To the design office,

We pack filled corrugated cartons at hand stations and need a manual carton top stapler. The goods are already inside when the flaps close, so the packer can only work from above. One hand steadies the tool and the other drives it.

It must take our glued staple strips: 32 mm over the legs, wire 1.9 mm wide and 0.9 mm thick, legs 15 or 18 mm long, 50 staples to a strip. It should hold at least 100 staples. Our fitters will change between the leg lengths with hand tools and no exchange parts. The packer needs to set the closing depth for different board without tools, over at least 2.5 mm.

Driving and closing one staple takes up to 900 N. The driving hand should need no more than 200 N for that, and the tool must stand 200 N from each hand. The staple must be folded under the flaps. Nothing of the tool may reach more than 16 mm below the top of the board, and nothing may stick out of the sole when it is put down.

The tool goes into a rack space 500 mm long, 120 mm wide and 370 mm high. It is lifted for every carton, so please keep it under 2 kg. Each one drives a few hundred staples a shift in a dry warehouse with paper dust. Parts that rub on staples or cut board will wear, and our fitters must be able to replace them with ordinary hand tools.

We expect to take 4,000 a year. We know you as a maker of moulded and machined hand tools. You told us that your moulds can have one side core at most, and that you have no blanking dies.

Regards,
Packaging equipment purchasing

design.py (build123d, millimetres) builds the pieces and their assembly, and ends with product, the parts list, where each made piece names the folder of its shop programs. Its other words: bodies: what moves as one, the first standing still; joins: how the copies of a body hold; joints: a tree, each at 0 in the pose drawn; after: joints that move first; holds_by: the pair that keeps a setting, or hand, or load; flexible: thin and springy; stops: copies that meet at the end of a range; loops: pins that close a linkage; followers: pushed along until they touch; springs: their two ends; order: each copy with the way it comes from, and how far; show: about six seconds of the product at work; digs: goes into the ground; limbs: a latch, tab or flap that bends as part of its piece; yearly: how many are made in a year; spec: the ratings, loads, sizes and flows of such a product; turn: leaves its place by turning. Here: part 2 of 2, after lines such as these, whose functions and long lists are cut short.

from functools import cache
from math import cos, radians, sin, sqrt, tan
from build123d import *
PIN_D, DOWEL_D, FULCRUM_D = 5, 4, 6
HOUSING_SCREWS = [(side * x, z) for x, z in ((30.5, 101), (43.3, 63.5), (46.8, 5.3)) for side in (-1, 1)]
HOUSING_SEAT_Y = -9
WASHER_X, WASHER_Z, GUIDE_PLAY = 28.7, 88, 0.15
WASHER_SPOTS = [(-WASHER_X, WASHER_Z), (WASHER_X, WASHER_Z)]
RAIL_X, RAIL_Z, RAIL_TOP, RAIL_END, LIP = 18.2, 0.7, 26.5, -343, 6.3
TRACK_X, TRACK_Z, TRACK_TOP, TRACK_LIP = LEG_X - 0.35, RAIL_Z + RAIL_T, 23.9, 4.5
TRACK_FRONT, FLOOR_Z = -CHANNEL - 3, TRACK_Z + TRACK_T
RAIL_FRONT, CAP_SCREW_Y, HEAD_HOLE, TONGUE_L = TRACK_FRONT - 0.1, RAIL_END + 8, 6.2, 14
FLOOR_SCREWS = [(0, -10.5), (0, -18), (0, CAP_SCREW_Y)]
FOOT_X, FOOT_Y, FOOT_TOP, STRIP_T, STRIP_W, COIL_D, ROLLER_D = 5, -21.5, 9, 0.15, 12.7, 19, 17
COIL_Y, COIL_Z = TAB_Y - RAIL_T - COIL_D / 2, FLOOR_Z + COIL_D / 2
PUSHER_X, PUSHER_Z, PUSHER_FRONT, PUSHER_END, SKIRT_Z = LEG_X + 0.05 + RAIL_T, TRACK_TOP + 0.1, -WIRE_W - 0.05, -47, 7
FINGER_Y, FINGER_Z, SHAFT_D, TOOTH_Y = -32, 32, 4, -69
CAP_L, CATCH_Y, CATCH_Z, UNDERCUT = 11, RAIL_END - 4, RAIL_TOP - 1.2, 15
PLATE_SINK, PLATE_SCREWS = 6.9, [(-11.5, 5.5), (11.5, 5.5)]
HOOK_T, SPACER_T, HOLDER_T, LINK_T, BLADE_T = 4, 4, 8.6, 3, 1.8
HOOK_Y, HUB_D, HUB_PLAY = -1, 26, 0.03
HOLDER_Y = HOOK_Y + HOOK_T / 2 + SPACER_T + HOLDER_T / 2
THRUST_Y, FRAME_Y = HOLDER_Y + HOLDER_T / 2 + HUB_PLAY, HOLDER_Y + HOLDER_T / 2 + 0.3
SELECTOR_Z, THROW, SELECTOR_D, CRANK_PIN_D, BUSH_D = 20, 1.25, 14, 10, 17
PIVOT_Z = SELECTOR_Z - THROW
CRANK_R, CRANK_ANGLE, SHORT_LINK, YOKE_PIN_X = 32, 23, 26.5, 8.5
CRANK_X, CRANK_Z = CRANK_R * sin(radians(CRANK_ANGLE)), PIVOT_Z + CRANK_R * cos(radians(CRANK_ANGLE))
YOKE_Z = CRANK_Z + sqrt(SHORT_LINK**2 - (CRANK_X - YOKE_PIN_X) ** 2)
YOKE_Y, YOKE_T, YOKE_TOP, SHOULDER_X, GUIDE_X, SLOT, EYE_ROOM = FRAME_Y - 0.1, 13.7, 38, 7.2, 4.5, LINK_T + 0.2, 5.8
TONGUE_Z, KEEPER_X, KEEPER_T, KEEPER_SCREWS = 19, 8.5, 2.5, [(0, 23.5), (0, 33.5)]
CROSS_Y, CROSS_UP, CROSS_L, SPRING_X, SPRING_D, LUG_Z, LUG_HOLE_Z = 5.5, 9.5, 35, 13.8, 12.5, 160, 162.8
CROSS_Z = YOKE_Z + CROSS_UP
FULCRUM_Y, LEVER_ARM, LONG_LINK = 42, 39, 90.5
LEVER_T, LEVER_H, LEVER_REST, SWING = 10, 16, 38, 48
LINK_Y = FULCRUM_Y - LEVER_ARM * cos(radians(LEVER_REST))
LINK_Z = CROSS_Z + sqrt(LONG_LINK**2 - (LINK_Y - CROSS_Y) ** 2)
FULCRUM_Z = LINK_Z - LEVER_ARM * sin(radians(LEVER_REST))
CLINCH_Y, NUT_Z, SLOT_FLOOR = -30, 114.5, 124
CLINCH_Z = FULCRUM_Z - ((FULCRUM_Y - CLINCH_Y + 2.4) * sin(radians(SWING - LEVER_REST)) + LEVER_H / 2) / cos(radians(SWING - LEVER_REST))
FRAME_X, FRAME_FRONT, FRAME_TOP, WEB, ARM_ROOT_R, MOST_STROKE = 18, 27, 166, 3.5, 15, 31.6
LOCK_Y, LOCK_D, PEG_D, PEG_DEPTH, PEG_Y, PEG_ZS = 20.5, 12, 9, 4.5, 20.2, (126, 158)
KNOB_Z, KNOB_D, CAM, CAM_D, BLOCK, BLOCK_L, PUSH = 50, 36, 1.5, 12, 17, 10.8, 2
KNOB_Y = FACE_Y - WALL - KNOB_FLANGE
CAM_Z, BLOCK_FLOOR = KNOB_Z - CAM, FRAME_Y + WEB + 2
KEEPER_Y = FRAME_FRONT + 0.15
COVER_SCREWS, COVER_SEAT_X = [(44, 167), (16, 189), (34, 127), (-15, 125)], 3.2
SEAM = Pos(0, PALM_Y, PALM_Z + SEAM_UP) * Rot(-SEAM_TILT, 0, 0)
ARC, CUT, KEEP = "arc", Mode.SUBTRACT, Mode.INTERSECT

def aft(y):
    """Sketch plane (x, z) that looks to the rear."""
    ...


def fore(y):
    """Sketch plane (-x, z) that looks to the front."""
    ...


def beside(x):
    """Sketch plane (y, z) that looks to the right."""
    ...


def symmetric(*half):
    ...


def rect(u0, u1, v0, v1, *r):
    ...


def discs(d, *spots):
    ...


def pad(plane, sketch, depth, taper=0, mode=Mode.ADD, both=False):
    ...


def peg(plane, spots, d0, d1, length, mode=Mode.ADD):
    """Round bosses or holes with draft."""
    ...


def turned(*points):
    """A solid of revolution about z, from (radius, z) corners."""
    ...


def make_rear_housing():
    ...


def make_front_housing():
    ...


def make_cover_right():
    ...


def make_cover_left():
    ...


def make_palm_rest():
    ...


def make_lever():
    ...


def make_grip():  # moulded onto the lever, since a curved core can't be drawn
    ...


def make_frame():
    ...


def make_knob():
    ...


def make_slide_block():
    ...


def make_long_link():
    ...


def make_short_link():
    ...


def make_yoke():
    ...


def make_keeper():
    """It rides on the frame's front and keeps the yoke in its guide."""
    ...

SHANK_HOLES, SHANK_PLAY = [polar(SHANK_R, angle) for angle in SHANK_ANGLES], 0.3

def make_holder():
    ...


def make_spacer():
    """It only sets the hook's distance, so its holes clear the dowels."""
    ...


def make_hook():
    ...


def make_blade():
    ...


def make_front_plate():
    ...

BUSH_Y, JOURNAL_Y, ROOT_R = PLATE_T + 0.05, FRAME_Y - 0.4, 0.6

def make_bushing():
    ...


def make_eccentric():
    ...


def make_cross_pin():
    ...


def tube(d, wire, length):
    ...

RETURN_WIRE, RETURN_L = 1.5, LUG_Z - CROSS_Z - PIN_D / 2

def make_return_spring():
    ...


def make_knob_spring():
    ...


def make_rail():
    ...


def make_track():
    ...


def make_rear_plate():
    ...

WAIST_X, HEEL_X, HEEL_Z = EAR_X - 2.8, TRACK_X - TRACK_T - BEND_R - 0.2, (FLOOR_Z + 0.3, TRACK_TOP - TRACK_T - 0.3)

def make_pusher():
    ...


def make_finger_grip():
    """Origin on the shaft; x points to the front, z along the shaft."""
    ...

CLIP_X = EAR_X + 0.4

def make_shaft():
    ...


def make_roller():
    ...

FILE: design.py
def make_feed_spring():  # constant-force spring
    with BuildPart() as part:
        pad(beside(0), discs(COIL_D, (COIL_Y, COIL_Z)) - discs(ROLLER_D, (COIL_Y, COIL_Z)) + rect(COIL_Y, TRACK_FRONT - 0.5, FLOOR_Z, FLOOR_Z + STRIP_T), STRIP_W / 2, both=True)
        pad(Plane.XY, discs(3.2, *FLOOR_SCREWS[:2]), 4, mode=CUT)
    return part.part

def make_end_cap():
    """Origin at the rail's end, on the floor."""
    with BuildPart() as part:
        pad(aft(0), rect(-RAIL_X - 0.3, RAIL_X + 0.3, 0, RAIL_TOP, 1.2), CAP_L, 2)
        pad(aft(0), symmetric((16, 2.5, 1), (16, 24, 1), (9, 24, 1), (9, 14.5, 1)), CAP_L - 3.5, 2, CUT)
        # Two sunk panels, the pocket behind the catch, and the channel that leads the tooth in
        back = fore(-CAP_L)
        for x in (-14, 14):
            pad(back, rect(x - 1.7, x + 1.7, 5, 19, 0.6), 2, 2, CUT)
        pad(back, rect(-6.7, 6.7, 17, 30, 0.8), CAP_L + CATCH_Y - RAIL_END, 2, CUT)
        pad(back, rect(-9, 9, CATCH_Z, 30), CAP_L, 1, CUT)
        pad(beside(0), Pos(CATCH_Y - RAIL_END, CATCH_Z) * Rot(0, 0, UNDERCUT) * rect(-1.5, 0, -3.4, 1), 5.7, mode=CUT, both=True)
        pad(aft(0.5 - CAP_L), rect(-9, 9, 15, 16.6), 1.3, 2)
        # Tongue in the track, with two ribs that stop the pusher
        pad(fore(3 - CAP_L), rect(-HEEL_X, HEEL_X, FLOOR_Z - 0.1, FLOOR_Z + 2.8, 0.8), CAP_L - 3 + TONGUE_L, 0.55)
        for x in (-7.9, 7.9):
            pad(fore(3 - CAP_L), rect(x - 0.95, x + 0.95, FLOOR_Z + 1, HEEL_Z[1]), CAP_L - 3 + TONGUE_L, 0.55)
        pad(Plane.XY, discs(3.3, (0, CAP_SCREW_Y - RAIL_END)), 8, mode=CUT)
    return part.part


# ---------------------------------------------------------------- bought parts
def screw(d, length, head, socket=0, tip=None):
    """head: its outline as (radius, z); socket: across the flats of a hexagon, or 0 for a cross recess."""
    tip = tip or (0.38 * d, 0.12 * d)
    top = head[-1][1]
    with BuildPart() as part:
        add(turned((0, -length), (tip[0], -length), (d / 2, tip[1] - length), *head, (0, top)))
        with BuildSketch(Plane.XY.offset(top)):
            if socket:
                RegularPolygon(socket / 2, 6, major_radius=False)
            else:
                Rectangle(d, d / 4)
                Rectangle(d / 4, d)
        extrude(amount=-0.4 * d, mode=CUT)
    return part.part


def tapping_screw(d, length):
    return screw(d, length, [(d / 2, 0), (0.95 * d, 0), (0.95 * d, 0.48 * d), (0.63 * d, 0.83 * d)], tip=(0.1 * d, 0.8 * d))


def dowel(d, length):
    return turned((0, 0), (0.4 * d, 0), (d / 2, d / 10), (d / 2, length - d / 10), (0.4 * d, length), (0, length))


def lock_nut(d, flats, hexagon, height):
    with BuildPart() as part:
        with BuildSketch():
            RegularPolygon(flats / 2, 6, major_radius=False)
        extrude(amount=hexagon)
        peg(Plane.XY.offset(hexagon), [(0, 0)], 0.94 * flats, 0.8 * flats, height - hexagon)
        Hole(d / 2)
    return part.part


def e_clip():
    with BuildPart() as part:
        pad(Plane.XY, discs(7) - discs(3.2) - rect(0, 4, -1.35, 1.35), 0.6)
    return part.part


def rod(a, b, normal):
    """The place of a link whose eyes lie at a and b."""
    return Plane(a, Vector(b) - Vector(a), normal).location


if __name__ == "__main__":
    lever_place = Plane((0, FULCRUM_Y, FULCRUM_Z), (0, -cos(radians(LEVER_REST)), sin(radians(LEVER_REST))), (-1, 0, 0)).location
    to_rear, to_front, to_right, upside_down = Rot(90, 0, 0), Rot(-90, 0, 0), Plane.YZ.location, Rot(180, 0, 0)
    sides = (-1, 1)

    def swung(side, y):
        """The place of a flat piece that swings on the bushing; the left one is turned over."""
        return Pos(0, y, PIVOT_Z) * Rot(0, 0, 90 - 90 * side) * to_rear

    def on_shank(side, k, y):
        return Pos(side * SHANK_HOLES[k][0], y, PIVOT_Z + SHANK_HOLES[k][1])

    holder, spacer, hook, short_link, return_spring = make_holder(), make_spacer(), make_hook(), make_short_link(), make_return_spring()
    housing_screw, cover_screw, washer_screw = tapping_screw(3.9, 19), tapping_screw(3.5, 13), tapping_screw(4.8, 16)
    clip, washer = e_clip(), tube(15, 4.85, 2)
    hook_screw = screw(5, 16, [(2.5, 0), (4.25, 0), (4.25, 4.5), (3.85, 5)], 4)
    plate_screw = screw(3, 12, [(1.5, -1.86), (3.36, 0)], 2)
    floor_screw = screw(3, 8, [(1.5, 0), (2.85, 0), (2.85, 0.3), (2.3, 1.1), (1.25, 1.65)], 2)
    hook_dowel, link_pin, yoke_pin = dowel(DOWEL_D, 16), dowel(PIN_D, 8), dowel(PIN_D, 16)
    assembly = Compound(children=[
        Location() * make_front_housing(),  # Front housing-1
        Location() * make_rear_housing(),  # Rear housing-1
        *[Pos(x, HOUSING_SEAT_Y, z) * to_rear * housing_screw for x, z in HOUSING_SCREWS],  # Housing screw
        *[Pos(x, FRAME_Y - GUIDE_PLAY, z) * to_rear * washer for x, z in WASHER_SPOTS],  # Washer
        *[Pos(x, FRAME_Y - GUIDE_PLAY - 2, z) * to_rear * washer_screw for x, z in WASHER_SPOTS],  # Washer screw
        Pos(0, KNOB_Y, KNOB_Z) * to_front * make_knob(),  # Depth knob-1
        Pos(0, FRAME_Y + WEB, CAM_Z) * to_front * make_slide_block(),  # Slide block-1
        Pos(0, BLOCK_FLOOR, CAM_Z) * to_front * make_knob_spring(),  # Knob spring-1
        Location() * make_frame(),  # Frame-1
        Pos(0, JOURNAL_Y, SELECTOR_Z) * to_front * make_eccentric(),  # Eccentric-1
        Pos(0, BUSH_Y, PIVOT_Z) * to_front * make_bushing(),  # Bushing-1
        Pos(0, LOCK_Y, SELECTOR_Z - LOCK_D / 2 - 12) * upside_down * screw(5, 12, [(2.5, 0)], 2.5),  # Lock screw-1
        to_rear * make_front_plate(),  # Front plate-1
        *[Pos(x, 0.09, z) * to_rear * plate_screw for x, z in PLATE_SCREWS],  # Plate screw
        *[swung(s, HOLDER_Y) * holder for s in sides],  # Hook holder
        *[swung(s, HOLDER_Y - (HOLDER_T + SPACER_T) / 2) * spacer for s in sides],  # Spacer
        *[swung(s, HOOK_Y) * hook for s in sides],  # Hook
        *[on_shank(s, k, HOOK_Y - HOOK_T / 2) * to_front * hook_dowel for s in sides for k in (0, 2)],  # Hook dowel
        *[on_shank(s, 1, HOOK_Y - HOOK_T / 2) * to_rear * hook_screw for s in sides],  # Hook screw
        *[Pos(s * CRANK_X, HOLDER_Y - 4, CRANK_Z) * to_front * link_pin for s in sides],  # Link pin
        *[rod((s * CRANK_X, HOLDER_Y, CRANK_Z), (s * YOKE_PIN_X, HOLDER_Y, YOKE_Z), (0, 1, 0)) * short_link for s in sides],  # Short link
        fore(YOKE_Y).location * Pos(0, YOKE_Z) * make_yoke(),  # Yoke-1
        fore(KEEPER_Y + KEEPER_T).location * Pos(0, YOKE_Z) * make_keeper(),  # Keeper-1
        *[Pos(x, KEEPER_Y + KEEPER_T - 0.09, YOKE_Z + z) * to_front * plate_screw for x, z in KEEPER_SCREWS],  # Keeper screw
        *[Pos(s * YOKE_PIN_X, -2.8, YOKE_Z) * to_front * yoke_pin for s in sides],  # Yoke pin
        Pos(0, HOOK_Y, YOKE_Z) * to_rear * make_blade(),  # Blade-1
        Pos(0, CROSS_Y, CROSS_Z) * to_right * make_cross_pin(),  # Cross pin-1
        *[Pos(s * SPRING_X, CROSS_Y, LUG_Z - RETURN_L) * return_spring for s in sides],  # Return spring
        rod((0, CROSS_Y, CROSS_Z), (0, LINK_Y, LINK_Z), (1, 0, 0)) * make_long_link(),  # Long link-1
        Pos(-LEVER_T / 2, LINK_Y, LINK_Z) * to_right * dowel(PIN_D, LEVER_T),  # Lever pin-1
        Pos(-10, FULCRUM_Y, FULCRUM_Z) * to_right * dowel(FULCRUM_D, 20),  # Fulcrum pin-1
        lever_place * make_lever(),  # Lever-1
        lever_place * make_grip(),  # Grip-1
        Location() * make_cover_left(),  # Left cover-1
        Location() * make_cover_right(),  # Right cover-1
        *[Pos(COVER_SEAT_X, y, z) * to_right * cover_screw for y, z in COVER_SCREWS],  # Cover screw
        SEAM * make_palm_rest(),  # Palm rest-1
        Pos(0, CLINCH_Y, NUT_Z) * lock_nut(6, 10, 5.2, 7),  # Clinch nut-1
        Pos(0, CLINCH_Y, CLINCH_Z) * screw(6, 16, [(3, 0)], 3),  # Clinch screw-1
        Location() * make_rail(),  # Rail-1
        Location() * make_track(),  # Track-1
        Location() * make_rear_plate(),  # Rear plate-1
        *[Pos(x, y, TRACK_Z) * upside_down * floor_screw for x, y in FLOOR_SCREWS],  # Floor screw
        Location() * make_feed_spring(),  # Feed spring-1
        Pos(0, COIL_Y, COIL_Z) * to_right * make_roller(),  # Roller-1
        Location() * make_pusher(),  # Pusher-1
        Pos(0, FINGER_Y, FINGER_Z) * to_right * make_finger_grip(),  # Finger grip-1
        Pos(0, FINGER_Y, FINGER_Z) * to_right * make_shaft(),  # Shaft-1
        *[Pos(s * CLIP_X - 0.3, FINGER_Y, FINGER_Z) * to_right * Rot(0, 0, -90) * clip for s in sides],  # Clip
        Pos(0, RAIL_END, 0) * make_end_cap(),  # End cap-1
        Pos(0, CAP_SCREW_Y, FLOOR_Z + 2.65) * lock_nut(3, 5.5, 2.4, 4),  # Cap nut-1
    ])


def made(name, material, finish):
    return {name: {"folder": name.lower().replace(" ", "_"), "material": material, "finish": finish}}


def hardened(name, size):
    return {name: {"bought": f"hardened dowel pin ISO 8734 {size}", "material": "bearing steel 100Cr6", "finish": "steel"}}


def copies(name, count):
    return [f"{name}-{k + 1}" for k in range(count)]


def hook_dowels(k):
    return [f"Hook dowel-{2 * k - 1}", f"Hook dowel-{2 * k}"]


def put(names, way, travel):
    return {"put": names, "from": way, "travel": travel}


RIGHT, LEFT, FRONT, REAR, ABOVE, BELOW = [1, 0, 0], [-1, 0, 0], [0, 1, 0], [0, -1, 0], [0, 0, 1], [0, 0, -1]
SIDES = [("left", 1, -1), ("right", 2, 1)]

FEED, LIFT = PUSHER_END - RAIL_END - TONGUE_L, 5

LIFTED = {"latch": LIFT, "leaf": 10.5}
NYLON, ACETAL, ALLOY = "PA6-GF30", "acetal (POM)", "alloy steel 42CrMo4"
GREY, DARK, BLACK, STEEL = "#909090 plastic", "#4e4e50 plastic", "#38383a plastic", "blackened steel"
product = {
    "name": "Manual carton top stapler",
    "yearly": 4000,
    "pieces": {
        **made("Front housing", NYLON, GREY), **made("Rear housing", NYLON, GREY),
        **made("Left cover", NYLON, GREY), **made("Right cover", NYLON, GREY),
        **made("Palm rest", "PP", DARK), **made("Grip", "TPE", DARK),
        **made("Depth knob", NYLON, DARK), **made("Slide block", ACETAL, BLACK),
        **made("Finger grip", ACETAL, BLACK), **made("Roller", ACETAL, BLACK), **made("End cap", NYLON, BLACK),
        **made("Frame", "aluminium A380", "aluminium"), **made("Lever", "structural steel S355", STEEL),
        **made("Long link", "steel C45", STEEL), **made("Short link", "steel C45", STEEL), **made("Spacer", "steel DC01", STEEL),
        **made("Yoke", ALLOY, STEEL), **made("Keeper", "steel C45", STEEL), **made("Hook holder", ALLOY, STEEL),
        **made("Hook", "tool steel O1", "steel"), **made("Blade", "tool steel O1", "steel"),
        **made("Front plate", "steel C45", STEEL), **made("Rear plate", ALLOY, STEEL),
        **made("Bushing", "phosphor bronze", "bronze"), **made("Eccentric", ALLOY, STEEL),
        **made("Cross pin", "steel C45", "steel"), **made("Shaft", "free-cutting steel 11SMnPb30", STEEL),
        **made("Rail", "structural steel S355", STEEL), **made("Track", "structural steel S355", STEEL), **made("Pusher", "structural steel S355", STEEL),
        **made("Return spring", "spring steel", "steel"), **made("Knob spring", "spring steel", "steel"),
        "Feed spring": {"bought": "constant-force extension spring 12.7 x 0.15, 7 N, 400 long, two end holes", "material": "stainless spring steel 301", "finish": "stainless steel", "flexible": True},
        "Washer": {"bought": "heavy washer DIN 7349 5.3 x 15 x 2", "material": "mild steel S235", "finish": "zinc steel", "grams": 2.4},
        "Housing screw": {"bought": "TAPPING 3.9x19", "finish": "zinc steel"}, "Cover screw": {"bought": "TAPPING 3.5x13"}, "Washer screw": {"bought": "TAPPING 4.8x16"},
        "Lock screw": {"bought": "ISO4026 M5x12"}, "Clinch screw": {"bought": "ISO4026 M6x16"}, "Clinch nut": {"bought": "ISO7040 M6"},
        "Plate screw": {"bought": "ISO10642 M3x12 with locking patch"}, "Keeper screw": {"bought": "ISO10642 M3x12 with locking patch"},
        "Hook screw": {"bought": "ISO4762 M5x16 with locking patch"},
        "Floor screw": {"bought": "ISO7380 M3x8 with locking patch"}, "Cap nut": {"bought": "ISO10511 M3"}, "Clip": {"bought": "DIN6799 3.2"},
        **hardened("Hook dowel", "4 x 16"), **hardened("Link pin", "5 x 8"), **hardened("Yoke pin", "5 x 16"),
        **hardened("Lever pin", "5 x 10"), **hardened("Fulcrum pin", "6 x 20"),
    },
    "bodies": {
        "base": ["Front housing-1"],
        "knob": ["Depth knob-1"],
        "block": ["Slide block-1"],
        "frame": ["Frame-1", "Front plate-1", *copies("Plate screw", 2), "Fulcrum pin-1", "Left cover-1", "Right cover-1", *copies("Cover screw", 4), "Palm rest-1", "Clinch nut-1"],
        "eccentric": ["Eccentric-1", "Bushing-1"],
        "lock screw": ["Lock screw-1"],
        "clinch screw": ["Clinch screw-1"],
        "lever": ["Lever-1", "Grip-1", "Lever pin-1"],
        "long link": ["Long link-1"],
        "yoke": ["Yoke-1", *copies("Yoke pin", 2), "Cross pin-1", "Blade-1", "Keeper-1", *copies("Keeper screw", 2)],
        **{f"{name} link": [f"Short link-{k}"] for name, k, s in SIDES},
        **{f"{name} hook": [f"{piece}-{k}" for piece in ("Hook holder", "Spacer", "Hook", "Hook screw", "Link pin")] + hook_dowels(k) for name, k, s in SIDES},
        "pusher": ["Pusher-1", "Shaft-1", *copies("Clip", 2), "Roller-1"],
        "finger grip": ["Finger grip-1"],
    },
    "joins": [
        ["Grip-1", "Lever-1", "overmould"], ["Lever pin-1", "Lever-1", "press"], ["Fulcrum pin-1", "Frame-1", "press"],
        ["Bushing-1", "Eccentric-1", "press"], ["Track-1", "Rail-1", "weld"],  # spot welds through both floors
        *([pin, "Yoke-1", "press"] for pin in (*copies("Yoke pin", 2), "Cross pin-1")),
        *([pin, f"Hook holder-{k}", "press"] for k in (1, 2) for pin in (f"Link pin-{k}", *hook_dowels(k))),
    ],
    "joints": [
        {"name": "knob", "type": "turn-slide", "on": "base", "moves": "knob", "at": [0, KNOB_Y, KNOB_Z], "axis": [0, -1, 0], "range": {"slide": [0, PUSH], "turn": [0, 180]},
         "after": {"knob.slide": PUSH}, "holds_by": ["Depth knob-1", "Front housing-1"]},
        {"name": "depth", "type": "slide", "on": "base", "moves": "frame", "at": [0, FRAME_FRONT, KNOB_Z], "axis": [0, 0, 1]},
        {"name": "block", "type": "slide", "on": "frame", "moves": "block", "at": [0, BLOCK_FLOOR, CAM_Z], "axis": [1, 0, 0]},
        # Both set screws have no end stop and can be screwed right out; their ranges are those of use
        {"name": "lock", "type": "screw", "on": "frame", "moves": "lock screw", "at": [0, LOCK_Y, 0], "axis": [0, 0, -1], "pitch": 0.8, "range": [0, 720]},
        {"name": "leg length", "type": "hinge", "on": "frame", "moves": "eccentric", "at": [0, FRAME_Y, SELECTOR_Z], "axis": [0, 1, 0],
         "after": {"lock": 720}, "holds_by": ["Lock screw-1", "Eccentric-1"]},
        {"name": "clinch", "type": "screw", "on": "frame", "moves": "clinch screw", "at": [0, CLINCH_Y, CLINCH_Z], "axis": [0, 0, 1], "pitch": 1, "range": [-360, 1080],
         "holds_by": ["Clinch nut-1", "Clinch screw-1"]},
        # The swing is that of the clinch screw as drawn; the screw sets it between 45.7 and 48.8 degrees
        {"name": "lever", "type": "hinge", "on": "frame", "moves": "lever", "at": [0, FULCRUM_Y, FULCRUM_Z], "axis": [1, 0, 0], "range": [0, SWING]},
        {"name": "long link", "type": "hinge", "on": "lever", "moves": "long link", "at": [0, LINK_Y, LINK_Z], "axis": [1, 0, 0]},
        {"name": "blade", "type": "slide", "on": "frame", "moves": "yoke", "at": [0, FRAME_Y, CROSS_Z], "axis": [0, 0, -1]},
        *({"name": f"{name} hook", "type": "hinge", "on": "eccentric", "moves": f"{name} hook", "at": [0, HOLDER_Y, PIVOT_Z], "axis": [0, s, 0]} for name, k, s in SIDES),
        *({"name": f"{name} link", "type": "hinge", "on": "yoke", "moves": f"{name} link", "at": [s * YOKE_PIN_X, HOLDER_Y, YOKE_Z], "axis": [0, s, 0]} for name, k, s in SIDES),
        # The tooth needs lifting only to leave the catch, and the leaf, not the hand, brings it back
        {"name": "feed", "type": "slide", "on": "base", "moves": "pusher", "at": [0, FINGER_Y, TRACK_TOP], "axis": [0, -1, 0], "range": [0, FEED], "after": LIFTED},
        {"name": "latch", "type": "hinge", "on": "pusher", "moves": "finger grip", "at": [0, FINGER_Y, FINGER_Z], "axis": [-1, 0, 0], "range": [0, LIFT], "holds_by": "hand"},
    ],
    "loops": [
        {"between": ["long link", "yoke"], "at": [0, CROSS_Y, CROSS_Z], "axis": [1, 0, 0]},
        *({"between": [f"{name} link", f"{name} hook"], "at": [s * CRANK_X, HOLDER_Y, CRANK_Z], "axis": [0, 1, 0]} for name, k, s in SIDES),
        {"between": ["block", "knob"], "at": [0, KNOB_Y, CAM_Z], "axis": [0, 1, 0]},
    ],
    "stops": [
        {"joint": "lever", "at": 0, "between": ["Yoke-1", "Frame-1"]},
        {"joint": "lever", "at": SWING, "between": ["Lever-1", "Clinch screw-1"]},
        *({"joint": "latch", "at": end, "between": ["Finger grip-1", "Pusher-1"]} for end in (0, LIFT)),
        {"joint": "feed", "at": 0, "between": ["Pusher-1", "Rear plate-1"]},  # with the magazine empty
        {"joint": "feed", "at": FEED, "between": ["Pusher-1", "End cap-1"]},
    ],
    "limbs": [{"name": "leaf", "of": "Finger grip-1", "box": [[5.5, -9, -8], [26, 0, 8]], "at": [0, FINGER_Y + 5.5, FINGER_Z - 2.8], "axis": [1, 0, 0], "range": [0, 12]}],
    "followers": [{"joint": "leaf", "between": ["leaf", "Pusher-1"], "toward": -1}],
    "springs": [
        *({"copy": f"Return spring-{k}", "from": ["yoke", [s * SPRING_X, CROSS_Y, LUG_Z - RETURN_L]], "to": ["frame", [s * SPRING_X, CROSS_Y, LUG_Z]]} for name, k, s in SIDES),
        {"copy": "Knob spring-1", "from": ["block", [0, BLOCK_FLOOR, CAM_Z]], "to": ["knob", [0, KNOB_Y, CAM_Z]]},
        # The strip unrolls from its coil, which pushes on the pusher's tab
        {"copy": "Feed spring-1", "from": ["base", [*FLOOR_SCREWS[1], FLOOR_Z]], "to": ["pusher", [0, COIL_Y, FLOOR_Z]]},
    ],
    "order": [
        {"group": "head", "steps": [
            {"put": ["Frame-1"]},
            put(["Eccentric-1"], FRONT, 25),
            put(["Lock screw-1"], BELOW, 16),
            {"group": "clinch unit", "steps": [
                {"put": ["Yoke-1"]},
                put(["Long link-1"], ABOVE, 20),
                put(["Cross pin-1"], RIGHT, 30),
                put(copies("Short link", 2), BELOW, 15),
                put(copies("Yoke pin", 2), REAR, 20),
                *(step for name, k, s in SIDES for step in (
                    put([f"Hook holder-{k}"], [s, 0, 0], 30),
                    put([f"Link pin-{k}"], REAR, 12),
                    put(hook_dowels(k), REAR, 15),
                    put([f"Spacer-{k}"], REAR, 10),
                    put([f"Hook-{k}"], REAR, 10),
                    put([f"Hook screw-{k}"], REAR, 18))),
            ]},
            put(["@clinch unit"], REAR, 25),
            put(["Keeper-1"], FRONT, 10),
            put(copies("Keeper screw", 2), FRONT, 15),
            put(["Bushing-1"], REAR, 20),
            put(["Front plate-1"], REAR, 15),
            put(copies("Plate screw", 2), REAR, 15),
            {"group": "handle", "steps": [{"put": ["Lever-1"]}, put(["Grip-1"], REAR, 140)]},  # the grip is moulded in place, not slid on
            put(["@handle"], ABOVE, 40),
            put(["Fulcrum pin-1", "Lever pin-1"], RIGHT, 25),
            put(copies("Return spring", 2), REAR, 20),
        ]},
        {"put": ["Front housing-1"]},
        put(["Depth knob-1"], REAR, 50),
        put(["Knob spring-1"], REAR, 35),
        put(["Slide block-1"], REAR, 35),
        put(["@head"], REAR, 60),
        put(copies("Washer", 2), REAR, 20),
        put(copies("Washer screw", 2), REAR, 30),
        put(["Left cover-1"], LEFT, 60),
        {"group": "stop", "steps": [{"put": ["Clinch nut-1"]}, put(["Clinch screw-1"], ABOVE, 10)]},
        put(["@stop"], RIGHT, 40),
        put(["Palm rest-1"], RIGHT, 90),
        put(["Right cover-1"], RIGHT, 60),
        put(copies("Cover screw", 4), RIGHT, 40),
        put(["Blade-1"], REAR, 4),
        {"group": "magazine", "steps": [
            {"put": ["Rail-1"]},
            put(["Track-1"], REAR, 345),
            put(["Rear housing-1"], FRONT, 70),
            {"group": "follower", "steps": [
                {"put": ["Pusher-1"]},
                put(["Finger grip-1"], ABOVE, 25),
                put(["Shaft-1"], RIGHT, 25),
                put(copies("Clip", 2), ABOVE, 10),
                {"group": "coil", "steps": [{"put": ["Feed spring-1"]}, put(["Roller-1"], RIGHT, 25)]},
                put(["@coil"], BELOW, 25),
            ]},
            put(["@follower"], REAR, 345),
            put(["Rear plate-1"], FRONT, 25),
            put(copies("Floor screw", 2), BELOW, 12),
            put(["End cap-1"], REAR, 20),
            put(["Floor screw-3"], BELOW, 12),
            put(["Cap nut-1"], ABOVE, 25),
        ]},
        {"put": ["@magazine"], "path": [[0, 0, -36], [0, -60, 0]]},
        put(copies("Housing screw", 6), REAR, 20),
    ],
    "show": [
        {"move": {"lever": SWING}, "seconds": 1}, {"move": {"lever": 0}, "seconds": 0.7},
        {"move": LIFTED, "seconds": 0.2}, {"move": {"feed": FEED}, "seconds": 1.2}, {"move": {"feed": 0}, "seconds": 1}, {"move": {"latch": 0, "leaf": 0}, "seconds": 0.2},
        {"move": {"lever": SWING}, "seconds": 1}, {"move": {"lever": 0}, "seconds": 0.7},
    ],
    "spec": {
        "size": [104, 455, 320], "grams": 1600,
        "work": [{"drive": "lever", "by": "arm", "out": "blade", "travel": 30, "newtons": 900}],
        "loads": [{"joint": "lever", "newtons": 200}, {"on": "Palm rest-1", "newtons": 200, "way": BELOW}, {"on": "Clinch screw-1", "newtons": 640, "way": BELOW}],
    },
    "digs": [*copies("Hook", 2), "Blade-1"],
}
